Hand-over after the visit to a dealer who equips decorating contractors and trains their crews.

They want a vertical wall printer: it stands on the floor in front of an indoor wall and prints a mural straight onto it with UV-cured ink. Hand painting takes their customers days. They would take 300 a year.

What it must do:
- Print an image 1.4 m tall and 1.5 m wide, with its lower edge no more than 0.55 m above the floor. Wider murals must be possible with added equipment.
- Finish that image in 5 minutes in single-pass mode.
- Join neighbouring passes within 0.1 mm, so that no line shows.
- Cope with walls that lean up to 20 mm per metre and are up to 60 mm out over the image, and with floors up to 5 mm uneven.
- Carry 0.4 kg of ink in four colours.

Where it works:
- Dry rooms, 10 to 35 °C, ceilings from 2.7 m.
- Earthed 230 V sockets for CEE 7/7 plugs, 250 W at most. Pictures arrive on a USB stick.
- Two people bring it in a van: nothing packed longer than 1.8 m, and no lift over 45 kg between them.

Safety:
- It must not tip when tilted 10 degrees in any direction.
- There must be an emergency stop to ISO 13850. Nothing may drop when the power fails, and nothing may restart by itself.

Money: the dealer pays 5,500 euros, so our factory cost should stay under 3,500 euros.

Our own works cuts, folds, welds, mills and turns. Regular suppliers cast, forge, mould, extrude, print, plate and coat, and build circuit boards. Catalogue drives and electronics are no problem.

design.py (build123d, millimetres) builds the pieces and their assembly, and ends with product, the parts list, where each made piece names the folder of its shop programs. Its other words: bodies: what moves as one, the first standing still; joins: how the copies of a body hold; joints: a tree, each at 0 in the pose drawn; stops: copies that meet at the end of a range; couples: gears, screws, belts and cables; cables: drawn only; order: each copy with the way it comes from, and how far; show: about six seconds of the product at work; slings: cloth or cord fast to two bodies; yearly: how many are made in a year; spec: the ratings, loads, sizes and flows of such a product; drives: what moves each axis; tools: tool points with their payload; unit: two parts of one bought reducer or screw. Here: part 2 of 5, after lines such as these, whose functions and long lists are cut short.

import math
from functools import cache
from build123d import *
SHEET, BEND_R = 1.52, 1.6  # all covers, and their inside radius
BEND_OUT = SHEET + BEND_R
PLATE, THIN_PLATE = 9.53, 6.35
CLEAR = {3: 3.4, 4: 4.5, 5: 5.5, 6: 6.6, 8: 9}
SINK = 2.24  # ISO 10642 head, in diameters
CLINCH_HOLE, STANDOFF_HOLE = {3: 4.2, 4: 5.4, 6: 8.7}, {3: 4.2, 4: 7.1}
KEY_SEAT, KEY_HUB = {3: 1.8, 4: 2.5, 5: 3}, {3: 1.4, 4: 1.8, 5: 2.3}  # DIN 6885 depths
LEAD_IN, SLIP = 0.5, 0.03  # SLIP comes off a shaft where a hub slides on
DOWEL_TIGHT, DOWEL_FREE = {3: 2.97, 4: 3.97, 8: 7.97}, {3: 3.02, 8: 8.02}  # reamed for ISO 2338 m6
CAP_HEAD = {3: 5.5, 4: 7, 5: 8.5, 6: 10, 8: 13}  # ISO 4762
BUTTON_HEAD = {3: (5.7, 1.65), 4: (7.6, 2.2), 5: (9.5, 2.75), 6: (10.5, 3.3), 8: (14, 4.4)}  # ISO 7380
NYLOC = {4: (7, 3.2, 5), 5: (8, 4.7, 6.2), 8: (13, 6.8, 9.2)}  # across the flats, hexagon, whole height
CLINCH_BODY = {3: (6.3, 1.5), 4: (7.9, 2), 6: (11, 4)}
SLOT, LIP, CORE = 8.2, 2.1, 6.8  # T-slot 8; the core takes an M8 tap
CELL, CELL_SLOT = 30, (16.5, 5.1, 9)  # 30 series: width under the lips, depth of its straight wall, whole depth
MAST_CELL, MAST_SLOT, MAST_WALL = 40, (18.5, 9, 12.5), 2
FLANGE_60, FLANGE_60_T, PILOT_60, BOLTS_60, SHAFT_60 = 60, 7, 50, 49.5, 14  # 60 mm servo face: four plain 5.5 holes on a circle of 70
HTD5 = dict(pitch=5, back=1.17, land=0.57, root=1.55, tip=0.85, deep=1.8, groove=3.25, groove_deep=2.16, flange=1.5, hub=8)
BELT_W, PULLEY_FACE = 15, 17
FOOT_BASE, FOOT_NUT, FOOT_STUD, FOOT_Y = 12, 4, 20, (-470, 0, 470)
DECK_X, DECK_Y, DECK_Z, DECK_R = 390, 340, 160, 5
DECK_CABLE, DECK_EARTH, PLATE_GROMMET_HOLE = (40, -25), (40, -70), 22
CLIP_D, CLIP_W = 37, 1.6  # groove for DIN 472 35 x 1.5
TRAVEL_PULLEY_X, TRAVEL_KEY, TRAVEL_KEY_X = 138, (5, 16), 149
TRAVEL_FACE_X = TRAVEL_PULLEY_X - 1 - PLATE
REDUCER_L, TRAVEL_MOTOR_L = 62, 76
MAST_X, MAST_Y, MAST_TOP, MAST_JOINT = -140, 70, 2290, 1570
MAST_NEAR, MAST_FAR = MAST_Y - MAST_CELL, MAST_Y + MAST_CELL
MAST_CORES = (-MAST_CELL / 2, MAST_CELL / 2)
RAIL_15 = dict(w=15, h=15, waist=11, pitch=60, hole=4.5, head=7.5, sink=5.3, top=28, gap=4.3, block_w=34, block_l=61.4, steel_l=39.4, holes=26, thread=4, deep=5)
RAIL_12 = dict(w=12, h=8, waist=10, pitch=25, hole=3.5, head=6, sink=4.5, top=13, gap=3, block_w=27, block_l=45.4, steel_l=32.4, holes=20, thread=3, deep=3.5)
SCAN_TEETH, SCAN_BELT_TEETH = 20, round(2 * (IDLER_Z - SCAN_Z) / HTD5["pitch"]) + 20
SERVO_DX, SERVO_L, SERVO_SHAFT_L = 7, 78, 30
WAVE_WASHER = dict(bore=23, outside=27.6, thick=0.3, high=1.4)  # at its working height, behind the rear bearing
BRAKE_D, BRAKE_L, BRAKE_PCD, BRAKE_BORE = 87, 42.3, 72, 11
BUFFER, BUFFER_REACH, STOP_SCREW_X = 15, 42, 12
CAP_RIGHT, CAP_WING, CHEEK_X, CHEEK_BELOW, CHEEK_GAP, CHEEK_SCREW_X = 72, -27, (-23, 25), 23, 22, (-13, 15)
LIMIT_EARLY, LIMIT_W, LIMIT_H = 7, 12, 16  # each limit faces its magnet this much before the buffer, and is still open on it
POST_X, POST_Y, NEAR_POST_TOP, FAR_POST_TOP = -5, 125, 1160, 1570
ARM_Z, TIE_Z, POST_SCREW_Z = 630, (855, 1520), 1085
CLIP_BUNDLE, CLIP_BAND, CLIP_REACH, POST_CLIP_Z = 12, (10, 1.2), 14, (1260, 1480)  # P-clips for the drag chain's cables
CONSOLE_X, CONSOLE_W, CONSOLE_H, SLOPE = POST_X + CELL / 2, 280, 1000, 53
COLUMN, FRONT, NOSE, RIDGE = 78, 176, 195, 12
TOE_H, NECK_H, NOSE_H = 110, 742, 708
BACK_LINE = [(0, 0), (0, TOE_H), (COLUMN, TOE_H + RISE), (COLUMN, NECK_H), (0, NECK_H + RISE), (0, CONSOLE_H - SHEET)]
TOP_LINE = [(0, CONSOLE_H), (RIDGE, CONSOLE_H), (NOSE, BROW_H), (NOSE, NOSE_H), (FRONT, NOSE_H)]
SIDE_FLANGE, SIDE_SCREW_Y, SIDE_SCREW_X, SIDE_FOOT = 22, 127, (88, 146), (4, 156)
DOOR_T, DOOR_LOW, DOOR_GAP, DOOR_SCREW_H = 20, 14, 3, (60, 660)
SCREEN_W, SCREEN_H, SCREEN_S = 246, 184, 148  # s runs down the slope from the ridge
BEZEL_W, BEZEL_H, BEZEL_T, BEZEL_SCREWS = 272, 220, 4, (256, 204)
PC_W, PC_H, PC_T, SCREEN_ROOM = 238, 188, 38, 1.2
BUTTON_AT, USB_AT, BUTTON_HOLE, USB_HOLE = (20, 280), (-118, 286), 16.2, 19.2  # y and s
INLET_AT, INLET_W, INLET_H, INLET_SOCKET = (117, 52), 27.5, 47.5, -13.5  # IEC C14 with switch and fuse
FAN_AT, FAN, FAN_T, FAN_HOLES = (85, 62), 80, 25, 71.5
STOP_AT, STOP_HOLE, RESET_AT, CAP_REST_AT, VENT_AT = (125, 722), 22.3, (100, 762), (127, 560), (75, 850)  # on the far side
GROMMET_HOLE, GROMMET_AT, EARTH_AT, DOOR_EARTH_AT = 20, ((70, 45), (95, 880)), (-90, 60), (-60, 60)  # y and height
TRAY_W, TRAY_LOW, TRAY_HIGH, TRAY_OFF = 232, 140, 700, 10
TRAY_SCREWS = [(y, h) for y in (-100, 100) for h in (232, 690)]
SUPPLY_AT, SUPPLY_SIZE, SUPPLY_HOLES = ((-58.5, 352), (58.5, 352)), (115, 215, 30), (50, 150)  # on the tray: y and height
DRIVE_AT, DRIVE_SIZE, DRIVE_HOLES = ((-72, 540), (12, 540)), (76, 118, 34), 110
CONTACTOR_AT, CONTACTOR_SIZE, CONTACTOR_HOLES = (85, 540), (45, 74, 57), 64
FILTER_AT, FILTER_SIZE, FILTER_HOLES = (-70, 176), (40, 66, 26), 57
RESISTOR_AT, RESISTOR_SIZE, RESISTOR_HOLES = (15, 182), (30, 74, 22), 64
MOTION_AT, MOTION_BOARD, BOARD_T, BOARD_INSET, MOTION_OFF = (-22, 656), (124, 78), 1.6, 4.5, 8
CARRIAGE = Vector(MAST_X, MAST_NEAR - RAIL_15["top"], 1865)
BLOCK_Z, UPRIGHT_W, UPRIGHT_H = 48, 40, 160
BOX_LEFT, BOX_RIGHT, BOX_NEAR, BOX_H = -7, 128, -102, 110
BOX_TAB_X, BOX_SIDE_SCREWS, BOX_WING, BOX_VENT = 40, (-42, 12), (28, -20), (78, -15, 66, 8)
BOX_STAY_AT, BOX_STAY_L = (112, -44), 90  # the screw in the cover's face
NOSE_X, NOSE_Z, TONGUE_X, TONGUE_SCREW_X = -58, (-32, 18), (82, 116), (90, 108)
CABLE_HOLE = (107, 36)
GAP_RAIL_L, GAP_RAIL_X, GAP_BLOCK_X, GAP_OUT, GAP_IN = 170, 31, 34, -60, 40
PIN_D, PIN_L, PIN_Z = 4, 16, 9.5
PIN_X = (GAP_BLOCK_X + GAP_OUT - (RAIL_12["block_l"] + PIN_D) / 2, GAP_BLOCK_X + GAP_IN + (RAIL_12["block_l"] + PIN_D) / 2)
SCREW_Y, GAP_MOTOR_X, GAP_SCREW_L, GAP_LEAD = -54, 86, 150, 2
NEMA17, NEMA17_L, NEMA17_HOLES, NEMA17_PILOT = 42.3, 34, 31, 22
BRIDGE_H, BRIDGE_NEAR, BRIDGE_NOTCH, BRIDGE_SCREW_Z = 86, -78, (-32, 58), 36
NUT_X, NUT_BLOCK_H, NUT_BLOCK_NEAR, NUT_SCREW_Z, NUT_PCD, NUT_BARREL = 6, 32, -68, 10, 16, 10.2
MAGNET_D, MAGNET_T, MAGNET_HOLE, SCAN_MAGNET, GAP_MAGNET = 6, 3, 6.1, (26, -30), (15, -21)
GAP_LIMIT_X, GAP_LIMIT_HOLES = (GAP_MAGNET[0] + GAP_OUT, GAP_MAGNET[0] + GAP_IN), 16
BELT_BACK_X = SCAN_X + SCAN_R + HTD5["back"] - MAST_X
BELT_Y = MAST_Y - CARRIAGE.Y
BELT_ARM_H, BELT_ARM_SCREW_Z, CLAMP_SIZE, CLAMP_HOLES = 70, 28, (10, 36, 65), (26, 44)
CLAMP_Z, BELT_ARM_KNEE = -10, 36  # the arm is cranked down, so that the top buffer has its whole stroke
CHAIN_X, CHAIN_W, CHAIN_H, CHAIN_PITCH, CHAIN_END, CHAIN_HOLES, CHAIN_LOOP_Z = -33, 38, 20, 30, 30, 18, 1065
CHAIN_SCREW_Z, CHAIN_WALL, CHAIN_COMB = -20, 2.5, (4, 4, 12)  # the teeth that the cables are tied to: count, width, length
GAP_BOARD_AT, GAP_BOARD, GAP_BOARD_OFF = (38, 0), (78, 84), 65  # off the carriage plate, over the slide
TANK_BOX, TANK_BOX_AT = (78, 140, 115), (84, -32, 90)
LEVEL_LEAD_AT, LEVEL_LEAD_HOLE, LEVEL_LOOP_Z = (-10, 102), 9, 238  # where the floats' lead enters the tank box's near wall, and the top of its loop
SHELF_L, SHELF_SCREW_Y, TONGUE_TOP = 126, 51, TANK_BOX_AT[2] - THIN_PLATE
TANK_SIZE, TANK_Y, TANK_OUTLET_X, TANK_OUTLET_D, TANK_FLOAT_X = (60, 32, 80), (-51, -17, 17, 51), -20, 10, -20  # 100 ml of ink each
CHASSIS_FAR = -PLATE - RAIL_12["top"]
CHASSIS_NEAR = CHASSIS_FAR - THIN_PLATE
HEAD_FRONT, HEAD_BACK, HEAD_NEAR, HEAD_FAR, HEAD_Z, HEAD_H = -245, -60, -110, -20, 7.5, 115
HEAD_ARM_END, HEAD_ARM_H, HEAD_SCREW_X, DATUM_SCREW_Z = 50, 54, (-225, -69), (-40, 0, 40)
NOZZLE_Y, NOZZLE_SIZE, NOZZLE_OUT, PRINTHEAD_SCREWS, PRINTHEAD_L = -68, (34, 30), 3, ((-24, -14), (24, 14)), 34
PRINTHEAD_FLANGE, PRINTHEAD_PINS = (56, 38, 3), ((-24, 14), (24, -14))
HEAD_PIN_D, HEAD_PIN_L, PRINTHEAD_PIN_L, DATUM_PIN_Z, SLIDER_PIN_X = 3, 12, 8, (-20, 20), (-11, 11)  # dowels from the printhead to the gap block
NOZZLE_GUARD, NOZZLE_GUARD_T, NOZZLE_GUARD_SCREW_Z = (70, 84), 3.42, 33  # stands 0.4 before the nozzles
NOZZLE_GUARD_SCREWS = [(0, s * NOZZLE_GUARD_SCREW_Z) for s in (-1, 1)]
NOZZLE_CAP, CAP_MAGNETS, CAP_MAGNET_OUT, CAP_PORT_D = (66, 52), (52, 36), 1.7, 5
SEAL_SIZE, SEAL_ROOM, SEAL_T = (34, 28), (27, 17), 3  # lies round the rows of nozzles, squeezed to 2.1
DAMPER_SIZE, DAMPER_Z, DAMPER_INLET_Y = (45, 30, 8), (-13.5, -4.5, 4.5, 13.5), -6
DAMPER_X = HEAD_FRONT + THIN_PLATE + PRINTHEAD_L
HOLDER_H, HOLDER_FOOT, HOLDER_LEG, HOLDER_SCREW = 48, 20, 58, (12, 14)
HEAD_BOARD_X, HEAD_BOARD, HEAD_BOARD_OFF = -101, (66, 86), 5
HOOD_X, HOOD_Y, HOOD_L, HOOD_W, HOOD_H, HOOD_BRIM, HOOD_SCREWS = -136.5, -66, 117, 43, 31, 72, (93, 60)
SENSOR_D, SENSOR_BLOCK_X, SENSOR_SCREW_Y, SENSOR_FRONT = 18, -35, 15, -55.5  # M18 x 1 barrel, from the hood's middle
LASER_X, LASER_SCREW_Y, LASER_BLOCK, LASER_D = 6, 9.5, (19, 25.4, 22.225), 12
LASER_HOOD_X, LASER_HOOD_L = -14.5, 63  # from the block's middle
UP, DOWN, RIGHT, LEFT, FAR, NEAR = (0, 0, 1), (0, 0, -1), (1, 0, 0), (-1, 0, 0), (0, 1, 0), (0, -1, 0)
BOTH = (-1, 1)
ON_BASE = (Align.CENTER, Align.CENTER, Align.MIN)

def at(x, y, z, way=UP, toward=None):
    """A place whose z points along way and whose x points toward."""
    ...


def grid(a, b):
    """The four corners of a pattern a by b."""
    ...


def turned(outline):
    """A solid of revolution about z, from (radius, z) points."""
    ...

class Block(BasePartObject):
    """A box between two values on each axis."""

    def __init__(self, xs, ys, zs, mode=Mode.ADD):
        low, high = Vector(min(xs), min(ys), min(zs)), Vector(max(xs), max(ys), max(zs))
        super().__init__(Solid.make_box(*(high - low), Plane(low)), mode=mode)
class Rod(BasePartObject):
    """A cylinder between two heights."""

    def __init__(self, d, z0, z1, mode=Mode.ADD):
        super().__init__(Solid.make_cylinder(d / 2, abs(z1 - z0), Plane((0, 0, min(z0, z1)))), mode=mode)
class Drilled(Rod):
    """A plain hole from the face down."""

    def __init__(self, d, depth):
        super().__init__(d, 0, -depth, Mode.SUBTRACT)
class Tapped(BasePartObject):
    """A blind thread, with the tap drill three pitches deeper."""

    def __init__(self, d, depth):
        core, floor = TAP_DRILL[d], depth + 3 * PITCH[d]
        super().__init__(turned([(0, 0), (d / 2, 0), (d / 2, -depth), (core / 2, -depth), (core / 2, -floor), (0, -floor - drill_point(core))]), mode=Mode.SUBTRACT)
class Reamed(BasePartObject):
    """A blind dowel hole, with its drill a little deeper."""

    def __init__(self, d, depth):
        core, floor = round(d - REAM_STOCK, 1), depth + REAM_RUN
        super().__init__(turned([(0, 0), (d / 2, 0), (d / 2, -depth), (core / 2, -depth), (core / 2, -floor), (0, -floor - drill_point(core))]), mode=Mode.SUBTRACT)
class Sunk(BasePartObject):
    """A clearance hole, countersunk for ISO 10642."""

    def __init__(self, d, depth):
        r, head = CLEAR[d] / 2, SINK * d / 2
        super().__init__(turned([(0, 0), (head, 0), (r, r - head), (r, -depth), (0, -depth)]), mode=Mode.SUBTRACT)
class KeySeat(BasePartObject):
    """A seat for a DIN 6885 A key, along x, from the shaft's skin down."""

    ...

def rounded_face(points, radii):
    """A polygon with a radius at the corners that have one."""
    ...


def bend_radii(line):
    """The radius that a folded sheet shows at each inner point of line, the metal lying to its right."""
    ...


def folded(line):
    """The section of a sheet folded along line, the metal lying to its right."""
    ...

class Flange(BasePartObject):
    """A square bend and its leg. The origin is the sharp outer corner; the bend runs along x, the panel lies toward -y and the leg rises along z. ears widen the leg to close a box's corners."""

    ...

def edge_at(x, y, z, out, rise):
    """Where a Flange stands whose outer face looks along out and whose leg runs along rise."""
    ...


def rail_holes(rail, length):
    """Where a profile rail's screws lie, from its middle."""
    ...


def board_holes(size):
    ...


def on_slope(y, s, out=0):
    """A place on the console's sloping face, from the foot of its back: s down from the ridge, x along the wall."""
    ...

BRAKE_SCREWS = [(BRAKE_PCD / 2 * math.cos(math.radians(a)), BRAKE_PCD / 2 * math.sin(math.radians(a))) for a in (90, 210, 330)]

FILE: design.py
# ================================================================ console
def console_side(s):
    """The side whose outer face lies on y = 0 and looks along s."""
    inward, edge = (0, -s, 0), FRONT - BEND_OUT
    outline = [(0, BEND_OUT), *BACK_LINE[1:-1], *TOP_LINE[:-1], (edge, NOSE_H), (edge, BEND_OUT)]
    flange_y = SIDE_SCREW_Y - CONSOLE_W / 2
    with BuildPart() as side:
        with BuildSketch(Plane.XZ):
            add(rounded_face(outline, [0, *bend_radii(BACK_LINE), 0, *bend_radii(TOP_LINE), 0, 0]))
            if s < 0:
                with Locations(INLET_AT):
                    RectangleRounded(INLET_W, INLET_H, 2, mode=Mode.SUBTRACT)
            else:  # stop and reset buttons, the nozzle cap's rest, fan grille and outlet slots
                for places, d in (([STOP_AT], STOP_HOLE), ([RESET_AT], BUTTON_HOLE), ([(CAP_REST_AT[0] + x, CAP_REST_AT[1] + h) for x, h in NOZZLE_GUARD_SCREWS], CLINCH_HOLE[3])):
                    with Locations(*places):
                        Circle(d / 2, mode=Mode.SUBTRACT)
                with Locations(FAN_AT):
                    with Locations(*grid(FAN_HOLES, FAN_HOLES)):
                        Circle(CLEAR[4] / 2, mode=Mode.SUBTRACT)
                    for row in range(-4, 5):
                        with Locations((0, 7.5 * row)):
                            SlotOverall(round(2 * math.sqrt(38**2 - (7.5 * row) ** 2)) - 4, 5, mode=Mode.SUBTRACT)
                with Locations(*[(VENT_AT[0] - 6 * row, VENT_AT[1] + 8 * row) for row in range(-4, 5)]):
                    SlotOverall(50, 5, mode=Mode.SUBTRACT)
        extrude(amount=SHEET, dir=inward)
        with Locations(edge_at(FRONT, 0, NOSE_H / 2 + 1, RIGHT, inward)):
            Flange(NOSE_H - 8, SIDE_FLANGE)
        with Locations(edge_at(sum(SIDE_FOOT) / 2, 0, 0, DOWN, inward)):
            Flange(SIDE_FOOT[1] - SIDE_FOOT[0], SIDE_FLANGE)
        with Locations(*[at(FRONT, s * flange_y, h, RIGHT) for h in DOOR_SCREW_H]):
            Drilled(STANDOFF_HOLE[4], SHEET)
        with Locations(*[(x, s * flange_y, SHEET) for x in SIDE_SCREW_X]):
            Drilled(CLEAR[5], SHEET)
    return side.part


def make_near_side():
    return console_side(-1)


def make_far_side():
    return console_side(1)


POST_NUTS = [(x, s * POST_Y, z - DECK_Z) for x, z in ((COLUMN, ARM_Z), (0, POST_SCREW_Z)) for s in BOTH]


def make_console_back():
    with BuildPart() as back:
        with BuildSketch(Plane.XZ):
            add(folded(BACK_LINE))
        extrude(amount=CONSOLE_W / 2 - SHEET, both=True)
        for places, d in ((POST_NUTS, CLINCH_HOLE[6]), ([(COLUMN, *p) for p in TRAY_SCREWS], STANDOFF_HOLE[4]), ([(0, *p) for p in GROMMET_AT], GROMMET_HOLE), ([(0, *EARTH_AT)], 4)):
            with Locations(*[at(*p, LEFT) for p in places]):
                Drilled(d, SHEET)
    return back.part


def make_console_top():
    with BuildPart() as top:
        with BuildSketch(Plane.XZ):
            add(folded(TOP_LINE))
        extrude(amount=CONSOLE_W / 2 - SHEET, both=True)
        with BuildSketch(Plane(on_slope(0, SCREEN_S))):
            RectangleRounded(PC_W + 2, PC_H + 2, 3)
            with Locations(*grid(*BEZEL_SCREWS)):
                Circle(CLINCH_HOLE[3] / 2)
        extrude(amount=-SHEET, mode=Mode.SUBTRACT)
        for place, d in ((BUTTON_AT, BUTTON_HOLE), (USB_AT, USB_HOLE)):
            with Locations(on_slope(*place)):
                Drilled(d, SHEET)
    return top.part


DOOR_H = NOSE_H - DOOR_GAP - DOOR_LOW
DOOR_MIDDLE = DOOR_LOW + DOOR_H / 2
DOOR_SCREWS = [(s * SIDE_SCREW_Y, h) for s in BOTH for h in DOOR_SCREW_H]


def make_door():
    with BuildPart() as door:
        Box(DOOR_H - 2 * BEND_OUT, CONSOLE_W - 2 * BEND_OUT, SHEET, align=ON_BASE)
        with Locations(*[edge_at(s * DOOR_H / 2, 0, 0, (s, 0, 0), UP) for s in BOTH]):
            Flange(CONSOLE_W - 2 * BEND_OUT - 2, DOOR_T - 0.5, 2.3)
        with Locations(*[edge_at(0, s * CONSOLE_W / 2, 0, (0, s, 0), UP) for s in BOTH]):
            Flange(DOOR_H - 2 * BEND_OUT - 2, DOOR_T - 0.5, 2.3)
        with Locations(*[(h - DOOR_MIDDLE, y, SHEET) for y, h in DOOR_SCREWS]):
            Drilled(CLEAR[4], SHEET)
        with Locations((DOOR_EARTH_AT[1] - DOOR_MIDDLE, DOOR_EARTH_AT[0], SHEET)):
            Drilled(4, SHEET)  # takes its earth stud
    return door.part


SUPPLY_SCREWS = [(y + a, h + b) for y, h in SUPPLY_AT for a, b in grid(*SUPPLY_HOLES)]
UNIT_SCREWS = [(y, h + s * holes / 2) for (y, h), holes in ((DRIVE_AT[0], DRIVE_HOLES), (DRIVE_AT[1], DRIVE_HOLES), (CONTACTOR_AT, CONTACTOR_HOLES), (FILTER_AT, FILTER_HOLES),
                                                             (RESISTOR_AT, RESISTOR_HOLES)) for s in BOTH]
MOTION_SCREWS = [(MOTION_AT[0] + a, MOTION_AT[1] + b) for a, b in board_holes(MOTION_BOARD)]


def make_tray():
    with BuildPart() as tray:
        with BuildSketch():
            with Locations((0, (TRAY_LOW + TRAY_HIGH) / 2)):
                RectangleRounded(TRAY_W, TRAY_HIGH - TRAY_LOW, 5)
            for places, d in (([*TRAY_SCREWS, *SUPPLY_SCREWS], CLEAR[4]), (UNIT_SCREWS, CLINCH_HOLE[4]), (MOTION_SCREWS, STANDOFF_HOLE[3])):
                with Locations(*places):
                    Circle(d / 2, mode=Mode.SUBTRACT)
        extrude(amount=SHEET)
    return tray.part


def bare_board(size):
    with BuildPart() as board:
        with BuildSketch():
            Rectangle(*size)
            with Locations(*board_holes(size)):
                Circle(1.6, mode=Mode.SUBTRACT)
        extrude(amount=BOARD_T)
    return board.part


def make_motion_board():
    return bare_board(MOTION_BOARD)


def make_gap_board():
    return bare_board(GAP_BOARD)


# ================================================================ carriage
SLIDER_SCREWS = [(x, s * BLOCK_Z + z) for s in BOTH for x, z in grid(RAIL_15["holes"], RAIL_15["holes"])]
GAP_RAIL_SCREWS = [(GAP_RAIL_X + x, 0) for x in rail_holes(RAIL_12, GAP_RAIL_L)]
BELT_ARM_SCREWS = [(BELT_BACK_X + PLATE / 2, s * BELT_ARM_SCREW_Z) for s in BOTH]
BRIDGE_SCREWS = [(GAP_MOTOR_X - THIN_PLATE / 2, s * BRIDGE_SCREW_Z) for s in BOTH]
GAP_LIMIT_SCREWS = [(x + s * GAP_LIMIT_HOLES / 2, GAP_MAGNET[1]) for x in GAP_LIMIT_X for s in BOTH]
GAP_BOARD_SCREWS = [(GAP_BOARD_AT[0] + x, GAP_BOARD_AT[1] + z) for x, z in board_holes(GAP_BOARD)]
CHAIN_SCREWS = [(CHAIN_X - MAST_X + s * CHAIN_HOLES / 2, CHAIN_SCREW_Z) for s in BOTH]


def make_carriage_plate():
    side, high, right, half = UPRIGHT_W / 2, UPRIGHT_H / 2, BOX_RIGHT - SHEET, BOX_H / 2 - SHEET
    outline = [(-side, -high), (side, -high), (side, -half), (right, -half), (right, half), (TONGUE_X[1], half), (TONGUE_X[1], TONGUE_TOP), (TONGUE_X[0], TONGUE_TOP), (TONGUE_X[0], half),
               (side, half), (side, high), (-side, high), (-side, NOSE_Z[1]), (NOSE_X, NOSE_Z[1]), (NOSE_X, NOSE_Z[0]), (-side, NOSE_Z[0])]
    with BuildPart() as plate:
        with BuildSketch():
            add(rounded_face(outline, [3, 3, 3, 2, 2, 3, 0, 0, 3, 3, 3, 3, 3, 2, 2, 3]))
            with Locations(CABLE_HOLE):
                Circle(PLATE_GROMMET_HOLE / 2, mode=Mode.SUBTRACT)
        extrude(amount=PLATE)
        with Locations((0, 0, PLATE)):
            for places, d in ((SLIDER_SCREWS, 4), (BELT_ARM_SCREWS, 5)):
                with Locations(*places):
                    Sunk(d, PLATE)
            for places, d in (([*GAP_RAIL_SCREWS, *GAP_LIMIT_SCREWS, *GAP_BOARD_SCREWS], 3), ([*CHAIN_SCREWS, BOX_STAY_AT], 4), (BRIDGE_SCREWS, CLEAR[3]), ([(x, PIN_Z) for x in PIN_X], DOWEL_TIGHT[PIN_D]), ([SCAN_MAGNET], MAGNET_HOLE)):
                with Locations(*places):
                    Drilled(d, PLATE)
        with Locations(*[at(BOX_TAB_X, s * half, PLATE / 2, (0, s, 0)) for s in BOTH], *[at(right, z, PLATE / 2, RIGHT) for z in BOX_SIDE_SCREWS]):
            Tapped(3, 7.5)
        with Locations(*[at(x, TONGUE_TOP, PLATE / 2, FAR) for x in TONGUE_SCREW_X]):
            Tapped(4, 11.5)
    return plate.part


def make_belt_arm():
    end, half = BELT_Y + CLAMP_SIZE[1] / 2, BELT_ARM_H / 2
    with BuildPart() as arm:
        with BuildSketch():
            add(rounded_face([(0, -half), (BELT_ARM_KNEE / 2, -half), (BELT_ARM_KNEE, CLAMP_Z - half), (end, CLAMP_Z - half), (end, CLAMP_Z + half), (BELT_ARM_KNEE, CLAMP_Z + half), (BELT_ARM_KNEE / 2, half), (0, half)],
                             [0, 4, 4, 4, 4, 4, 4, 0]))
        extrude(amount=PLATE)
        with Locations(*[(BELT_Y + y, CLAMP_Z + z, PLATE) for y, z in grid(*CLAMP_HOLES)]):
            Drilled(CLEAR[4], PLATE)
        with Locations(*[at(0, s * BELT_ARM_SCREW_Z, PLATE / 2, LEFT) for s in BOTH]):
            Tapped(5, 12.5)
    return arm.part


def make_motor_bridge():  # stands over the gap slide
    near, foot, notch, half, inner = BRIDGE_NEAR - SCREW_Y, -PLATE - SCREW_Y, BRIDGE_NOTCH[0] - SCREW_Y, BRIDGE_H / 2, BRIDGE_NOTCH[1] / 2
    with BuildPart() as bridge:
        with BuildSketch():
            add(rounded_face([(near, -NEMA17 / 2), (0, -half), (foot, -half), (foot, -inner), (notch, -inner), (notch, inner), (foot, inner), (foot, half), (0, half), (near, NEMA17 / 2)], [5, 5, 0, 0, 2, 2, 0, 0, 5, 5]))
            Circle(NEMA17_PILOT / 2 + 0.15, mode=Mode.SUBTRACT)
        extrude(amount=THIN_PLATE)
        with Locations(*[(y, z, THIN_PLATE) for y, z in grid(NEMA17_HOLES, NEMA17_HOLES)]):
            Drilled(CLEAR[3], THIN_PLATE)
        with Locations(*[at(foot, s * BRIDGE_SCREW_Z, THIN_PLATE / 2, RIGHT) for s in BOTH]):
            Tapped(3, 7.5)
    return bridge.part


NUT_SCREWS = grid(NUT_PCD / math.sqrt(2), NUT_PCD / math.sqrt(2))


def make_nut_block():
    near, foot, half = NUT_BLOCK_NEAR - SCREW_Y, CHASSIS_NEAR - SCREW_Y, NUT_BLOCK_H / 2
    with BuildPart() as block:
        with BuildSketch():
            add(rounded_face([(near, -half), (foot, -half), (foot, half), (near, half)], [8, 0, 0, 8]))
        extrude(amount=PLATE)
        with Locations((0, 0, PLATE)):
            Drilled(NUT_BARREL + 0.2, PLATE)
            with Locations(*NUT_SCREWS):
                Drilled(3, PLATE)
        with Locations(*[at(foot, s * NUT_SCREW_Z, PLATE / 2, RIGHT) for s in BOTH]):
            Tapped(4, 11.5)
    return block.part


def make_carriage_cover():
    half, deep, right = BOX_H / 2, -BOX_NEAR, BOX_RIGHT - BEND_OUT
    with BuildPart() as cover:
        with BuildSketch():
            add(rounded_face([(BOX_LEFT, BEND_OUT - half), (right, BEND_OUT - half), (right, half - BEND_OUT), (BOX_LEFT, half - BEND_OUT)], [0] * 4))
            with Locations((BOX_VENT[0], -BOX_VENT[1])):
                SlotOverall(*BOX_VENT[2:], mode=Mode.SUBTRACT)
            with Locations((BOX_STAY_AT[0], -BOX_STAY_AT[1])):
                Circle(CLEAR[4] / 2, mode=Mode.SUBTRACT)
        extrude(amount=SHEET)
        for s in BOTH:
            with Locations(edge_at((BOX_LEFT + right - 1) / 2, s * half, 0, (0, s, 0), UP)):
                Flange(right - 1 - BOX_LEFT, deep - PLATE - 0.3)
            Block((BOX_TAB_X - 12, BOX_TAB_X + 12), (s * half, s * (half - SHEET)), (deep - PLATE - 1, deep))
        with Locations(edge_at(BOX_RIGHT, 0, 0, RIGHT, UP)):
            Flange(BOX_H - 2 * BEND_OUT - 2, deep, 2.3)
        Block((BOX_RIGHT - SHEET, BOX_RIGHT), (BEND_OUT - 1.3 - half, -BOX_WING[1]), (deep, deep + BOX_WING[0]))  # shields the drag chain's end
        with Locations(*[at(BOX_TAB_X, s * half, deep - PLATE / 2, (0, s, 0)) for s in BOTH], *[at(BOX_RIGHT, -z, deep - PLATE / 2, RIGHT) for z in BOX_SIDE_SCREWS]):
            Drilled(CLEAR[3], SHEET)
    return cover.part


SHELF_X = sum(TONGUE_X) / 2
SHELF_SCREWS = [(x - SHELF_X, -PLATE / 2 - TANK_BOX_AT[1]) for x in TONGUE_SCREW_X]


def make_tank_shelf():
    with BuildPart() as shelf:
        with BuildSketch():
            RectangleRounded(TONGUE_X[1] - TONGUE_X[0], SHELF_L, 3)
        extrude(amount=THIN_PLATE)
        with Locations((0, 0, THIN_PLATE)):
            with Locations(*SHELF_SCREWS):
                Sunk(4, THIN_PLATE)
            with GridLocations(0, 2 * SHELF_SCREW_Y, 1, 2):
                Drilled(4, THIN_PLATE)
    return shelf.part


def make_tank_box():
    (width, length, deep), back = TANK_BOX, SHEET - TANK_BOX[0] / 2
    front = width / 2 - BEND_OUT
    with BuildPart() as box:
        Block((back, front), (BEND_OUT - length / 2, length / 2 - BEND_OUT), (0, SHEET))
        with Locations(edge_at(width / 2, 0, 0, RIGHT, UP)):
            Flange(length - 2 * BEND_OUT - 2, deep, 2.3)
        for s in BOTH:
            with Locations(edge_at((back + front - 1) / 2, s * length / 2, 0, (0, s, 0), UP)):
                Flange(front - 1 - back, deep)
            Block((front - 1, front + 1.3), (s * length / 2, s * (length / 2 - SHEET)), (BEND_OUT + 1, deep))
        with Locations(*[(TANK_OUTLET_X, y, SHEET) for y in TANK_Y]):
            Drilled(TANK_OUTLET_D + 0.4, SHEET)
        with Locations(*[(SHELF_X - TANK_BOX_AT[0], s * SHELF_SCREW_Y, SHEET) for s in BOTH]):
            Drilled(CLEAR[4], SHEET)
        with Locations(at(LEVEL_LEAD_AT[0], -length / 2, LEVEL_LEAD_AT[1], NEAR)):
            Drilled(LEVEL_LEAD_HOLE, SHEET)
    return box.part


def make_tank_box_back():  # welded in, since the box is too deep to fold all round
    _, length, deep = TANK_BOX
    with BuildPart() as back:
        with BuildSketch():
            add(rounded_face([(-length / 2, 0), (length / 2, 0), (length / 2, deep), (-length / 2, deep)], [BEND_OUT, BEND_OUT, 0, 0]))
        extrude(amount=SHEET)
    return back.part


# ================================================================ head
HEAD_INSIDE = HEAD_H / 2 - SHEET
GAP_SLIDER_SCREWS = [(GAP_BLOCK_X + x, z) for x, z in grid(RAIL_12["holes"], RAIL_12["holes"])]
NUT_BLOCK_SCREWS = [(NUT_X + PLATE / 2, s * NUT_SCREW_Z) for s in BOTH]
DATUM_SCREWS = [(HEAD_FRONT + THIN_PLATE / 2, HEAD_Z + z) for z in DATUM_SCREW_Z]
DATUM_PINS = [(HEAD_FRONT + THIN_PLATE / 2, HEAD_Z + z) for z in DATUM_PIN_Z]
SLIDER_PINS = [(GAP_BLOCK_X + x, (RAIL_12["block_w"] + HEAD_PIN_D) / 2) for x in SLIDER_PIN_X]  # lie on the block's reference side
HOLDER_X = DAMPER_X + DAMPER_SIZE[0]
HOLDER_SCREWS = [(HOLDER_X + HOLDER_SCREW[0], HEAD_Z + s * HOLDER_SCREW[1]) for s in BOTH]
HEAD_BOARD_SCREWS = [(HEAD_BOARD_X + x, HEAD_Z + z) for x, z in board_holes(HEAD_BOARD)]


def make_head_chassis():
    low, high, arm = HEAD_Z - HEAD_INSIDE, HEAD_Z + HEAD_INSIDE, HEAD_ARM_H / 2
    with BuildPart() as chassis:
        with BuildSketch():
            add(rounded_face([(HEAD_FRONT, low), (HEAD_BACK, low), (HEAD_BACK, -arm), (HEAD_ARM_END, -arm), (HEAD_ARM_END, arm), (HEAD_BACK, arm), (HEAD_BACK, high), (HEAD_FRONT, high)], [0, 2, 8, 4, 4, 8, 2, 0]))
        extrude(amount=THIN_PLATE)
        with Locations(*[at(x, z, 0, DOWN) for x, z in NUT_BLOCK_SCREWS]):
            Sunk(4, THIN_PLATE)
        for places, d in (([*GAP_SLIDER_SCREWS, *DATUM_SCREWS], CLEAR[3]), ([*HOLDER_SCREWS, *HEAD_BOARD_SCREWS], 3), ([GAP_MAGNET], MAGNET_HOLE),
                          (SLIDER_PINS, DOWEL_TIGHT[HEAD_PIN_D]), (DATUM_PINS, DOWEL_FREE[HEAD_PIN_D])):
            with Locations(*[(x, z, THIN_PLATE) for x, z in places]):
                Drilled(d, THIN_PLATE)
        with Locations(*[at(x, HEAD_Z + s * HEAD_INSIDE, THIN_PLATE / 2, (0, s, 0)) for s in BOTH for x in HEAD_SCREW_X]):
            Tapped(3, 7.5)
    return chassis.part


def make_datum_plate():
    near, far, half = HEAD_NEAR + SHEET + 0.3 - NOZZLE_Y, CHASSIS_NEAR - NOZZLE_Y, HEAD_INSIDE - 0.3
    with BuildPart() as plate:
        with BuildSketch():
            add(rounded_face([(near, -half), (far, -half), (far, half), (near, half)], [2, 0, 0, 2]))
            RectangleRounded(NOZZLE_SIZE[0] + 0.6, NOZZLE_SIZE[1] + 0.6, 3.5, mode=Mode.SUBTRACT)
        extrude(amount=THIN_PLATE)
        for places, d in (([*PRINTHEAD_SCREWS, *NOZZLE_GUARD_SCREWS], 3), (PRINTHEAD_PINS, DOWEL_TIGHT[HEAD_PIN_D])):
            with Locations(*[(y, z, THIN_PLATE) for y, z in places]):
                Drilled(d, THIN_PLATE)
        with Locations(*[at(far, z, THIN_PLATE / 2, RIGHT) for z in DATUM_SCREW_Z]):
            Tapped(3, 7)
        with Locations(*[at(far, z, THIN_PLATE / 2, RIGHT) for z in DATUM_PIN_Z]):
            Reamed(DOWEL_TIGHT[HEAD_PIN_D], HEAD_PIN_L / 2)
    return plate.part


def make_nozzle_guard():  # meets the wall before the nozzles do, and holds the nozzle cap's magnets
    with BuildPart() as guard:
        with BuildSketch():
            RectangleRounded(*NOZZLE_GUARD, 10)
            RectangleRounded(NOZZLE_SIZE[0] + 1, NOZZLE_SIZE[1] + 1, 3.5, mode=Mode.SUBTRACT)
        extrude(amount=NOZZLE_GUARD_T)
        with Locations(*[(y, z, NOZZLE_GUARD_T) for y, z in NOZZLE_GUARD_SCREWS]):
            Sunk(3, NOZZLE_GUARD_T)
    return guard.part


def make_nozzle_cap():  # keeps light and dust off the idle nozzles; a syringe on its port draws the ink through them
    with BuildPart() as cap:
        with BuildSketch():
            RectangleRounded(*NOZZLE_CAP, 7)
        extrude(amount=THIN_PLATE)
        for places, d in ((grid(*CAP_MAGNETS), MAGNET_HOLE), ([(0, 0)], CAP_PORT_D)):
            with Locations(*[(x, y, THIN_PLATE) for x, y in places]):
                Drilled(d, THIN_PLATE)
    return cap.part


def make_cap_seal():
    with BuildPart() as seal:
        with BuildSketch():
            RectangleRounded(*SEAL_SIZE, 3.5)
            RectangleRounded(*SEAL_ROOM, 1.5, mode=Mode.SUBTRACT)
        extrude(amount=SEAL_T)
    return seal.part


def make_damper_holder():
    with BuildPart() as holder:
        with BuildSketch():
            add(folded([(0, -HOLDER_LEG), (0, 0), (HOLDER_FOOT, 0)]))
        extrude(amount=HOLDER_H / 2, both=True)
        with BuildSketch(Plane.YZ):
            with Locations((NOZZLE_Y + DAMPER_INLET_Y - CHASSIS_NEAR, 0)):
                SlotCenterToCenter(2 * DAMPER_Z[-1], 6, rotation=90)
        extrude(amount=SHEET, mode=Mode.SUBTRACT)
        with Locations(*[at(HOLDER_SCREW[0], 0, s * HOLDER_SCREW[1], FAR) for s in BOTH]):
            Drilled(CLEAR[3], SHEET)
    return holder.part


def make_head_cover():
    half = HEAD_H / 2
    with BuildPart() as cover:
        with BuildSketch(Plane.YZ):
            add(folded([(HEAD_FAR - HEAD_NEAR, -half), (0, -half), (0, half), (HEAD_FAR - HEAD_NEAR, half)]))
        extrude(amount=HEAD_BACK - HEAD_FRONT)
        for s in BOTH:
            with Locations(*[at(x - HEAD_FRONT, CHASSIS_FAR - THIN_PLATE / 2 - HEAD_NEAR, s * half, (0, 0, s)) for x in HEAD_SCREW_X]):
                Drilled(CLEAR[3], SHEET)
            with Locations(*[at(HOOD_X + x - HEAD_FRONT, HOOD_Y + y - HEAD_NEAR, s * half, (0, 0, s)) for x, y in grid(*HOOD_SCREWS)]):
                Drilled(CLINCH_HOLE[3], SHEET)
    return cover.part


def make_sensor_hood():
    with BuildPart() as hood:
        with BuildSketch(Plane.YZ):
            add(folded([(-HOOD_BRIM / 2, SHEET), (-HOOD_W / 2, SHEET), (-HOOD_W / 2, HOOD_H), (HOOD_W / 2, HOOD_H), (HOOD_W / 2, SHEET), (HOOD_BRIM / 2, SHEET)]))
        extrude(amount=HOOD_L / 2, both=True)
        with Locations(*[(x, y, SHEET) for x, y in grid(*HOOD_SCREWS)]):
            Drilled(CLEAR[3], SHEET)
        with Locations(*[(SENSOR_BLOCK_X, s * SENSOR_SCREW_Y, HOOD_H) for s in BOTH]):
            Drilled(CLEAR[3], SHEET)
        with Locations(*[(LASER_X, s * LASER_SCREW_Y, HOOD_H) for s in BOTH]):
            Drilled(CLINCH_HOLE[3], SHEET)  # holds the laser on the upper hood and the lamp on the lower
    return hood.part


SENSOR_DROP = (HOOD_H - SHEET) / 2  # the barrel's axis under the hood's roof


def make_sensor_block():
    half = HOOD_W / 2 - SHEET - 0.5
    with BuildPart() as block:
        with BuildSketch():
            add(rounded_face([(-half, 0.3 - SENSOR_DROP), (half, 0.3 - SENSOR_DROP), (half, SENSOR_DROP), (-half, SENSOR_DROP)], [2, 2, 1.6, 1.6]))
        extrude(amount=THIN_PLATE)
        with Locations((0, 0, THIN_PLATE)):
            Drilled(SENSOR_D + 0.5, THIN_PLATE)
        with Locations(*[at(s * SENSOR_SCREW_Y, SENSOR_DROP, THIN_PLATE / 2, FAR) for s in BOTH]):
            Tapped(3, 7.5)
    return block.part


LASER_SET_X = -5.5


def make_laser_block():
    length, width, high = LASER_BLOCK
    with BuildPart() as block:
        Box(length, width, high, align=ON_BASE)
        with Locations(at(length / 2, 0, high / 2, RIGHT)):
            Drilled(LASER_D + 0.1, length)
        with Locations(*[(0, s * LASER_SCREW_Y, high) for s in BOTH]):
            Drilled(CLEAR[3], high)
        with Locations(at(LASER_SET_X, -width / 2, high / 2, NEAR)):
            Drilled(3, width / 2)
    return block.part


def make_laser_hood():
    half, high = LASER_BLOCK[1] / 2 + BEND_OUT, LASER_BLOCK[2] + SHEET
    with BuildPart() as hood:
        with BuildSketch(Plane.YZ.offset(LASER_HOOD_X)):
            add(folded([(-half, 0.5), (-half, high), (half, high), (half, 0.5)]))
        extrude(amount=LASER_HOOD_L)
        with Locations(*[(0, s * LASER_SCREW_Y, high) for s in BOTH]):
            Drilled(CLEAR[3], SHEET)
    return hood.part


# ================================================================ standard parts
class Prism(BasePartObject):
    """A hexagon between two heights, by its width across the flats."""

    def __init__(self, flats, z0, z1, mode=Mode.ADD):
        corners = [(flats / math.sqrt(3) * math.cos(k * math.pi / 3), flats / math.sqrt(3) * math.sin(k * math.pi / 3), z0) for k in range(6)]
        super().__init__(Solid.extrude(Face(Wire.make_polygon(corners)), (0, 0, z1 - z0)), mode=mode)


def shank(d, length):
    return [(d / 2, 0.1 * d - length), (0.4 * d, -length), (0, -length)]

@cache
def cap_screw(d, length):
    with BuildPart() as screw:
        add(turned([(0, d), (CAP_HEAD[d] / 2 - 0.1 * d, d), (CAP_HEAD[d] / 2, 0.9 * d), (CAP_HEAD[d] / 2, 0), (d / 2, 0), *shank(d, length)]))
        Prism(0.8 * d, d, 0.45 * d, Mode.SUBTRACT)
    return screw.part


@cache
def button_screw(d, length):
    head, high = BUTTON_HEAD[d]
    with BuildPart() as screw:
        add(turned([(0, high), (0.4 * d, high), (0.455 * head, 0.4 * high), (head / 2, 0.15 * high), (head / 2, 0), (d / 2, 0), *shank(d, length)]))
        Prism(0.62 * d, high, 0.4 * high, Mode.SUBTRACT)
    return screw.part


@cache
def sunk_screw(d, length):
    with BuildPart() as screw:
        add(turned([(0, 0), (SINK * d / 2, 0), (d / 2, (1 - SINK) * d / 2), *shank(d, length)]))
        Prism(0.62 * d, 0, -0.4 * d, Mode.SUBTRACT)
    return screw.part


@cache
def set_screw(d, length):
    with BuildPart() as screw:
        add(turned([(0, 0), (d / 2, 0), *shank(d, length)]))
        Prism(d / 2, 0, -0.4 * length, Mode.SUBTRACT)
    return screw.part


@cache
def ring(bore, outside, high):
    """A washer, a standoff or a bearing's ring, standing on z = 0."""
    with BuildPart() as part:
        Rod(outside, 0, high)
        Rod(bore, 0, high, Mode.SUBTRACT)
    return part.part


@cache
def nut(d, flats, high):
    with BuildPart() as part:
        Prism(flats, 0, high)
        Rod(d, 0, high, Mode.SUBTRACT)
    return part.part


@cache
def nyloc(d):
    flats, hexagon, high = NYLOC[d]
    with BuildPart() as part:
        Prism(flats, 0, hexagon)
        Rod(0.94 * flats, hexagon, high)
        Rod(d, 0, high, Mode.SUBTRACT)
    return part.part


@cache
def pin(d, length, lead):
    with BuildPart() as part:
        Rod(d, 0, length)
        chamfer(part.edges().filter_by(GeomType.CIRCLE), lead)
    return part.part


@cache
def clinch_nut(d):
    with BuildPart() as part:
        Rod(CLINCH_BODY[d][0], 0, CLINCH_BODY[d][1])
        Rod(CLINCH_HOLE[d], 0, -0.9)
        Rod(d, -0.9, CLINCH_BODY[d][1], Mode.SUBTRACT)
    return part.part


@cache
def key(width, length):
    """DIN 6885 A, placed like its seat."""
    with BuildPart() as part:
        with BuildSketch(Plane.XY.offset(-KEY_SEAT[width])):
            SlotOverall(length, width)
        extrude(amount=width)
    return part.part


@cache
def hammer_nut(d):
    """For slot 8, which runs along x; the lips' underside is z = 0."""
    with BuildPart() as part:
        with BuildSketch(Plane.YZ):
            Polygon((-8, 0), (-8, -2.4), (-6.2, -4.2), (6.2, -4.2), (8, -2.4), (8, 0), align=None)
        extrude(amount=3.9, both=True)
        Box(7.8, 7.8, 1.6, align=ON_BASE)
        Rod(d, -4.2, 1.6, Mode.SUBTRACT)
    return part.part


@cache
def sprung_nut(d):
    """For the mast's slot, which runs along x; the lips' underside is z = 0. Its leaf is drawn pressed against the slot's floor."""
    floor, leaf = LIP - MAST_SLOT[2], 0.4
    with BuildPart() as part:
        with BuildSketch(Plane.YZ.offset(-8)):
            Polygon((-6.75, 0), (-6.75, -4), (-4.35, -6.4), (4.35, -6.4), (6.75, -4), (6.75, 0), align=None)
        extrude(amount=22)
        Block((-8, 14), (-3.9, 3.9), (0, 1.2))
        with BuildSketch(Plane.XZ):
            Polygon((4, -6.4), (12, floor), (14, floor), (14, floor + leaf), (12, floor + leaf), (4 + 2 * leaf, -6.4), align=None)
        extrude(amount=2.5, both=True)
        Rod(d, -6.4, 1.2, Mode.SUBTRACT)
    return part.part


@cache
def hex_standoff(d, flats, length, stud):
    """It stands on z = 0, with its stud below and a thread as deep in its top."""
    with BuildPart() as part:
        Prism(flats, 0, length)
        Rod(d, 0, -stud)
        Rod(d, length, length - stud - 2, Mode.SUBTRACT)
    return part.part


def make_wave_washer():
    wave = (WAVE_WASHER["high"] - WAVE_WASHER["thick"]) / 2
    turns = [math.radians(a) for a in range(0, 360, 10)]
    rims = [Edge.make_spline([(d / 2 * math.cos(a), d / 2 * math.sin(a), wave + wave * math.cos(3 * a)) for a in turns], periodic=True) for d in (WAVE_WASHER["bore"], WAVE_WASHER["outside"])]
    with BuildPart() as washer:
        extrude(Face.make_surface_from_curves(*rims), WAVE_WASHER["thick"], UP)
    return washer.part


@cache
def make_cable_clip():
    """Its screw passes at the origin; the cables run along y."""
    (width, band), r = CLIP_BAND, CLIP_BUNDLE / 2
    with BuildPart() as clip:
        with BuildSketch(Plane.XZ):
            with Locations((CLIP_REACH, r + band)):
                Circle(r + band)
            Polygon((-width / 2, 0), (CLIP_REACH, 0), (CLIP_REACH, 2 * band), (-width / 2, 2 * band), align=None)
            with Locations((CLIP_REACH, r + band)):
                Circle(r, mode=Mode.SUBTRACT)
        extrude(amount=width / 2, both=True)
        Rod(CLEAR[4], 0, 2 * band, Mode.SUBTRACT)
    return clip.part


@cache
def make_circlip():
    with BuildPart() as clip:
        with BuildSketch():
            Circle(CLIP_D / 2)
            with Locations((0, -0.7)):
                Circle(CLIP_D / 2 - 2.7, mode=Mode.SUBTRACT)
            with Locations((-5.9, -14.5), (5.9, -14.5)):
                Circle(2.5)
                Circle(1.25, mode=Mode.SUBTRACT)
            Rectangle(6.6, CLIP_D, align=(Align.CENTER, Align.MAX), mode=Mode.SUBTRACT)
        extrude(amount=1.5)
    return clip.part


@cache
def make_levelling_foot():
    with BuildPart() as foot:
        add(turned([(0, -FOOT_BASE), (12.5, -FOOT_BASE), (12.5, 4 - FOOT_BASE), (8.5, -6), (4, -6), (4, FOOT_STUD), (0, FOOT_STUD)]))
        Prism(14, -6, 0)
    return foot.part


@cache
def make_buffer():
    with BuildPart() as buffer:
        Rod(BUFFER, 0, BUFFER)
        fillet(buffer.edges().sort_by(Axis.Z)[-1], 1.5)
        Rod(4, 0, -10)
    return buffer.part


@cache
def make_end_cap():
    with BuildPart() as cap:
        with BuildSketch():
            RectangleRounded(CELL, CELL, 2)
        extrude(amount=3)
        Rod(CORE + 0.1, 0, -8)
    return cap.part


@cache
def grommet(hole, panel):
    r = hole / 2
    with BuildPart() as part:
        add(turned([(r - 2.5, 2), (r + 2.5, 2), (r + 2.5, 0), (r, 0), (r, -panel), (r + 1.5, -panel), (r, -panel - 2), (r - 2.5, -panel - 2)]))
    return part.part


# ================================================================ bought guides
def rail_outline(rail, play=0):
    w, waist, h = rail["w"] / 2 + play, rail["waist"] / 2 + play, rail["h"]
    half = [(w, 0), (w, 0.45 * h), (waist, 0.58 * h), (waist, 0.68 * h), (w, 0.8 * h), (w, h + play)]
    return [*half, *[(-y, z) for y, z in half[::-1]]]


def profile_rail(rail, length):
    with BuildPart() as bar:
        with BuildSketch(Plane.YZ):
            Polygon(*rail_outline(rail), align=None)
        extrude(amount=length / 2, both=True)
        with Locations(*[(x, 0, rail["h"]) for x in rail_holes(rail, length)]):
            Drilled(rail["hole"], rail["h"])
            Drilled(rail["head"], rail["sink"])
    return bar.part


def rail_block(rail):
    with BuildPart() as block:
        Block((-rail["steel_l"] / 2, rail["steel_l"] / 2), (-rail["block_w"] / 2, rail["block_w"] / 2), (rail["gap"], rail["top"]))
        Block((-rail["block_l"] / 2, rail["block_l"] / 2), (0.3 - rail["block_w"] / 2, rail["block_w"] / 2 - 0.3), (rail["gap"], rail["top"] - 0.5))
        with BuildSketch(Plane.YZ):
            Polygon(*rail_outline(rail, 0.15), align=None)
        extrude(amount=rail["block_l"], both=True, mode=Mode.SUBTRACT)
        with Locations(*[(x, y, rail["top"]) for x, y in grid(rail["holes"], rail["holes"])]):
            Drilled(rail["thread"], rail["deep"] + 0.5)
    return block.part


# ================================================================ bought belts and pulleys
def pitch_r(form, teeth):
    return teeth * form["pitch"] / (2 * math.pi)


def pulley_middle(form):
    """From the hub's end to the middle of the teeth."""
    return form["hub"] + form["flange"] + PULLEY_FACE / 2


def toothed_rim(form, teeth, flange_d, start):
    """Two flanges and the teeth between them, from z = start; a groove lies on x."""
    outside = pitch_r(form, teeth) - form["land"]
    with BuildSketch(mode=Mode.PRIVATE) as section:
        Circle(outside)
        with PolarLocations(outside + 2 - form["groove_deep"], teeth):
            SlotOverall(4, form["groove"], mode=Mode.SUBTRACT)
    add(Solid.extrude(Pos(0, 0, start + form["flange"]) * section.face(), (0, 0, PULLEY_FACE)))
    with Locations((0, 0, start), (0, 0, start + form["flange"] + PULLEY_FACE)):
        Rod(flange_d, 0, form["flange"])


def pulley(form, teeth, flange_d, hub_d, bore, key_w, screw):
    """The hub's end lies on z = 0, the keyway on x and the set screw on y."""
    with BuildPart() as wheel:
        Rod(hub_d, 0, form["hub"])
        toothed_rim(form, teeth, flange_d, form["hub"])
        Rod(bore, 0, 2 * pulley_middle(form), Mode.SUBTRACT)
        if key_w:
            Block((0, bore / 2 + KEY_HUB[key_w]), (-key_w / 2, key_w / 2), (0, 2 * pulley_middle(form)), Mode.SUBTRACT)
        with Locations(at(0, hub_d / 2, form["hub"] / 2, FAR)):
            Drilled(screw, hub_d / 2)
    return wheel.part


def make_idler():
    with BuildPart() as wheel:
        toothed_rim(HTD5, SCAN_TEETH, 36, -PULLEY_FACE / 2 - HTD5["flange"])
        Rod(12.1, -CHEEK_GAP / 2, CHEEK_GAP / 2, Mode.SUBTRACT)
    return wheel.part


def belt_lie(form, teeth, centres, groove):
    """Lean and length of a belt's runs, where its first tooth lies, and the angle of a groove of the second pulley, from that of the first."""
    r1, r2 = (pitch_r(form, n) for n in teeth)
    lean = math.asin((r1 - r2) / centres)
    run, first = centres * math.cos(lean), (math.radians(90 - groove) - lean) * r1 % form["pitch"]
    return lean, run, first, 90 - math.degrees(lean + (first - run) / r2)


def toothed_belt(form, teeth, count, centres, groove):
    """A belt round two pulleys, the first at the origin and the second on x."""
    r1, r2 = (pitch_r(form, n) for n in teeth)
    lean, run, first, _ = belt_lie(form, teeth, centres, groove)
    sin, cos, wrap = math.sin(lean), math.cos(lean), r2 * (math.pi - 2 * lean)

    def point(s, out):
        s %= count * form["pitch"]
        if s < run:
            return (r1 + out) * sin + s * cos, (r1 + out) * cos - s * sin
        if s < run + wrap:
            turn = math.pi / 2 - lean - (s - run) / r2
            return centres + (r2 + out) * math.cos(turn), (r2 + out) * math.sin(turn)
        s -= run + wrap
        if s < run:
            return centres + (r2 + out) * sin - s * cos, -(r2 + out) * cos - s * sin
        turn = lean - math.pi / 2 - (s - run) / r1
        return (r1 + out) * math.cos(turn), (r1 + out) * math.sin(turn)

    tooth = [(-form["root"], 0), (-form["tip"], form["deep"]), (form["tip"], form["deep"]), (form["root"], 0)]
    inside = [(*point(first + k * form["pitch"] + s, -form["land"] - deep), -BELT_W / 2) for k in range(count) for s, deep in tooth]
    a, b, c, d = (point(s, form["back"]) for s in (0, run, run + wrap, 2 * run + wrap))
    with BuildPart() as belt:
        with BuildLine(Plane.XY.offset(-BELT_W / 2)) as back:
            Line(a, b)
            ThreePointArc(b, (centres + r2 + form["back"], 0), c)
            Line(c, d)
            ThreePointArc(d, (-r1 - form["back"], 0), a)
        extrude(Face(back.wire(), [Wire.make_polygon(inside)]), BELT_W, UP)
    return belt.part


def make_belt_clamp():
    """Its ribs lie on z = 0, beside the belt, which runs along y."""
    thick, wide, long = CLAMP_SIZE
    web = HTD5["back"] + HTD5["land"]
    with BuildPart() as clamp:
        Block((-wide / 2, wide / 2), (-long / 2, long / 2), (0, -thick))
        Block((-BELT_W / 2 - 0.3, BELT_W / 2 + 0.3), (-long / 2, long / 2), (0, -web), Mode.SUBTRACT)
        with GridLocations(0, HTD5["pitch"], 1, round(long / HTD5["pitch"]) + 1):
            Block((-BELT_W / 2 - 0.3, BELT_W / 2 + 0.3), (-HTD5["groove"] / 2, HTD5["groove"] / 2), (0, -web - HTD5["groove_deep"]), Mode.SUBTRACT)
        with Locations(*grid(*CLAMP_HOLES)):
            Drilled(4, thick)
    return clamp.part


# ================================================================ bought motors and brake; the mounting face is z = 0, the shaft points up
def square_case(side, corner, z0, z1):
    with BuildSketch(mode=Mode.PRIVATE) as section:
        Rectangle(side, side)
        chamfer(section.vertices(), corner)
    add(Solid.extrude(Pos(0, 0, z0) * section.face(), (0, 0, z1 - z0)))


def flange_60():
    square_case(FLANGE_60, 2, 0, -FLANGE_60_T)
    Rod(PILOT_60, 0, 3)
    with Locations(*grid(BOLTS_60, BOLTS_60)):
        Drilled(CLEAR[5], FLANGE_60_T)


def make_servo():
    with BuildPart() as case:
        flange_60()
        square_case(FLANGE_60, 11, -FLANGE_60_T, 18 - SERVO_L)
        square_case(FLANGE_60 - 2, 11, 18 - SERVO_L, -SERVO_L)  # encoder cap
        with Locations(*grid(BOLTS_60, BOLTS_60)):
            Rod(10.5, -FLANGE_60_T, -SERVO_L, Mode.SUBTRACT)  # room for the screws' heads and the key
        for z in (-28, -68):  # outlets for the power and encoder leads
            Block((FLANGE_60 / 2 - 2, FLANGE_60 / 2 + 7), (-8, 8), (z - 7, z + 7))
        Rod(SHAFT_60 + 0.1, 3, -60, Mode.SUBTRACT)
        Rod(27, -15, -55, Mode.SUBTRACT)
    return case.part


def make_servo_rotor():
    with BuildPart() as rotor:
        Rod(SHAFT_60, -60, SERVO_SHAFT_L)
        Rod(26, -15.2, -54.8)
        chamfer(rotor.edges().sort_by(Axis.Z)[-1], LEAD_IN)
        Block((-SHAFT_60 / 2, SHAFT_60 / 2), (SHAFT_60 / 2 - 1, SHAFT_60 / 2), (6, SERVO_SHAFT_L), Mode.SUBTRACT)  # flat for the set screw
    return rotor.part


def make_travel_gearbox():
    with BuildPart() as housing:
        flange_60()
        Rod(FLANGE_60 - 2, -FLANGE_60_T, 16 - REDUCER_L)
        square_case(FLANGE_60, 4, 16 - REDUCER_L, -REDUCER_L)
        Rod(SHAFT_60 + 0.1, 3, -REDUCER_L, Mode.SUBTRACT)
        Rod(44, -18, -44, Mode.SUBTRACT)  # room of the planets
    return housing.part


def make_travel_output():
    with BuildPart() as carrier:
        add(turned([(0, 35), (SHAFT_60 / 2 - LEAD_IN, 35), (SHAFT_60 / 2, 35 - LEAD_IN), (SHAFT_60 / 2, -18.1), (21.5, -18.1), (21.5, -43.9), (7.5, -43.9), (7.5, -27), (0, -27)]))
        with Locations(at(SHAFT_60 / 2, 0, TRAVEL_KEY_X - TRAVEL_FACE_X, RIGHT)):
            KeySeat(*TRAVEL_KEY)
    return carrier.part


def make_travel_motor():
    back = -REDUCER_L - TRAVEL_MOTOR_L
    with BuildPart() as case:
        square_case(57, 2, -REDUCER_L, -REDUCER_L - 5)
        square_case(57, 10, -REDUCER_L - 5, back + 20)
        square_case(55, 10, back + 20, back)  # encoder cap
        Rod(SHAFT_60 + 0.1, -REDUCER_L, back + 22, Mode.SUBTRACT)
        Rod(27, -REDUCER_L - 12, back + 28, Mode.SUBTRACT)
    return case.part


def make_travel_rotor():
    with BuildPart() as rotor:
        Rod(SHAFT_60, -28, 22 - REDUCER_L - TRAVEL_MOTOR_L)  # ends in the sun wheel
        Rod(26, -REDUCER_L - 12.2, 28.2 - REDUCER_L - TRAVEL_MOTOR_L)
    return rotor.part


def make_gap_motor():  # NEMA 17
    with BuildPart() as case:
        square_case(NEMA17, 3, 0, -8)
        square_case(NEMA17, 5, -8, 9 - NEMA17_L)
        square_case(NEMA17, 3, 9 - NEMA17_L, -NEMA17_L)
        Rod(NEMA17_PILOT, 0, 2)
        Block((NEMA17 / 2, NEMA17 / 2 + 5), (-8, 8), (-NEMA17_L, 9 - NEMA17_L))  # socket
        Rod(8.1, 2, -28, Mode.SUBTRACT)
        with Locations(*grid(NEMA17_HOLES, NEMA17_HOLES)):
            Drilled(3, 4.5)
    return case.part


def make_gap_screw():
    with BuildPart() as screw:
        Rod(8, -28, GAP_SCREW_L)
        chamfer(screw.edges().sort_by(Axis.Z)[-1], 1)
    return screw.part


def make_gap_nut():
    with BuildPart() as flanged:
        Rod(22, 0, 3.5)
        Rod(NUT_BARREL, 0, -11.5)
        Rod(8, -11.5, 3.5, Mode.SUBTRACT)
        with Locations(*[(x, y, 3.5) for x, y in NUT_SCREWS]):
            Drilled(3.5, 3.5)
    return flanged.part


def make_brake():
    with BuildPart() as brake:
        Rod(BRAKE_D, 0, 6)  # flange
        Rod(BRAKE_D - 1, 12.2, 17.2)  # armature, drawn to the coil
        Rod(BRAKE_D, 17.2, BRAKE_L)  # coil
        chamfer(brake.edges().sort_by(Axis.Z)[-1], 0.8)
        with Locations(*BRAKE_SCREWS):
            Rod(8, 6, 12.2)
            Rod(4.3, 0, BRAKE_L, Mode.SUBTRACT)
        Rod(25, 0, BRAKE_L, Mode.SUBTRACT)
    return brake.part


def make_brake_disc():
    with BuildPart() as disc:
        Rod(62, 6.1, 12.1)  # released, with its air gap on both sides
        Rod(24, 6.1, 24)
        Rod(BRAKE_BORE, 6, 24, Mode.SUBTRACT)
        Block((-2, 2), (0, BRAKE_BORE / 2 + KEY_HUB[4]), (6, 24), Mode.SUBTRACT)
    return disc.part


# ================================================================ bought chain, sensors and ink parts
CHAIN_Y, CHAIN_R = (MAST_FAR + CARRIAGE.Y) / 2, (MAST_FAR - CARRIAGE.Y - CHAIN_H) / 2
CHAIN_TOPS = (CARRIAGE.Z + CHAIN_SCREW_Z + CHAIN_END / 2 - CHAIN_LOOP_Z, TIE_Z[1] + CHAIN_END / 2 - CHAIN_LOOP_Z)


def chain_band(thick):
    """The chain's side view, as thick as given."""
    with BuildSketch(mode=Mode.PRIVATE) as band:
        Circle(CHAIN_R + thick / 2)
        Circle(CHAIN_R - thick / 2, mode=Mode.SUBTRACT)
        Rectangle(4 * CHAIN_R, 2 * CHAIN_R, align=(Align.CENTER, Align.MIN), mode=Mode.SUBTRACT)
        for s, top in zip(BOTH, CHAIN_TOPS):
            with Locations((s * CHAIN_R, 0)):
                Rectangle(thick, top, align=(Align.CENTER, Align.MIN))
    return Plane.YZ * band.face()


def make_drag_chain():
    """About the middle of its loop: the moving strand at -y, the fixed one at +y."""
    outer, inside, ends = CHAIN_R + CHAIN_H / 2, CHAIN_W - 2 * CHAIN_WALL, list(zip(BOTH, CHAIN_TOPS))
    hinges = [Location((s * CHAIN_R, z), 90 - 90 * s) for s, top in ends for z in range(round(top) - CHAIN_END - CHAIN_PITCH, 8, -CHAIN_PITCH)]
    hinges += [Location((CHAIN_R * math.cos(math.radians(a)), CHAIN_R * math.sin(math.radians(a))), a) for a in range(198, 360, 36)]
    with BuildPart() as chain:
        extrude(chain_band(CHAIN_H), CHAIN_W / 2, both=True)
        extrude(chain_band(CHAIN_H - 2 * CHAIN_WALL), inside / 2, both=True, mode=Mode.SUBTRACT)
        with Locations(*[Plane.YZ.location * hinge for hinge in hinges]):
            Box(CHAIN_H + 4, CHAIN_PITCH - 23, inside, mode=Mode.SUBTRACT)  # between the cross bars
            with Locations(Location((-CHAIN_H / 2, 0), 45)):
                Box(6, 6, CHAIN_W, mode=Mode.SUBTRACT)  # where one link folds on the next
        for s, top in ends:  # end brackets
            Block((-inside / 2, inside / 2), (s * (outer - CHAIN_H), s * CHAIN_R), (top - CHAIN_END, top), Mode.SUBTRACT)
            with Locations(*[at(e * CHAIN_HOLES / 2, s * outer, top - CHAIN_END / 2, (0, s, 0)) for e in BOTH]):
                Drilled(CLEAR[4], CHAIN_WALL)
            teeth, wide, long = CHAIN_COMB
            with GridLocations(2 * wide, 0, teeth, 1):
                Block((-wide / 2, wide / 2), (s * (outer - CHAIN_WALL), s * (outer - 2 * CHAIN_WALL)), (top - wide, top + long))
    return chain.part


@cache
def make_scan_limit():
    """Its screw passes at the origin; the sensing end lies along x."""
    reach = MAST_Y + MAST_CORES[0] - CARRIAGE.Y - 4
    with BuildPart() as sensor:
        Block((-8, reach), (-LIMIT_H / 2, LIMIT_H / 2), (0, LIMIT_W))
        fillet(sensor.edges().filter_by(Axis.Z), 2)
        Rod(CLEAR[4], 0, LIMIT_W, Mode.SUBTRACT)
    return sensor.part


@cache
def make_gap_limit():
    with BuildPart() as sensor:
        with BuildSketch():
            RectangleRounded(23, 12, 1.5)
            with GridLocations(GAP_LIMIT_HOLES, 0, 2, 1):
                Circle(1.6, mode=Mode.SUBTRACT)
        extrude(amount=6)
    return sensor.part


SENSOR_L, SENSOR_PLUG_L, LASER_L, LASER_FRONT = 58, 28, 36, -12


@cache
def make_distance_sensor():
    with BuildPart() as sensor:
        Rod(SENSOR_D, 0, SENSOR_L)
        Rod(14, SENSOR_L, SENSOR_L + SENSOR_PLUG_L)  # M12 plug
        Rod(14, 0, 0.6, Mode.SUBTRACT)
    return sensor.part


def make_laser():
    with BuildPart() as laser:
        Rod(LASER_D, 0, LASER_L)
        Rod(5, 0, 2, Mode.SUBTRACT)
    return laser.part
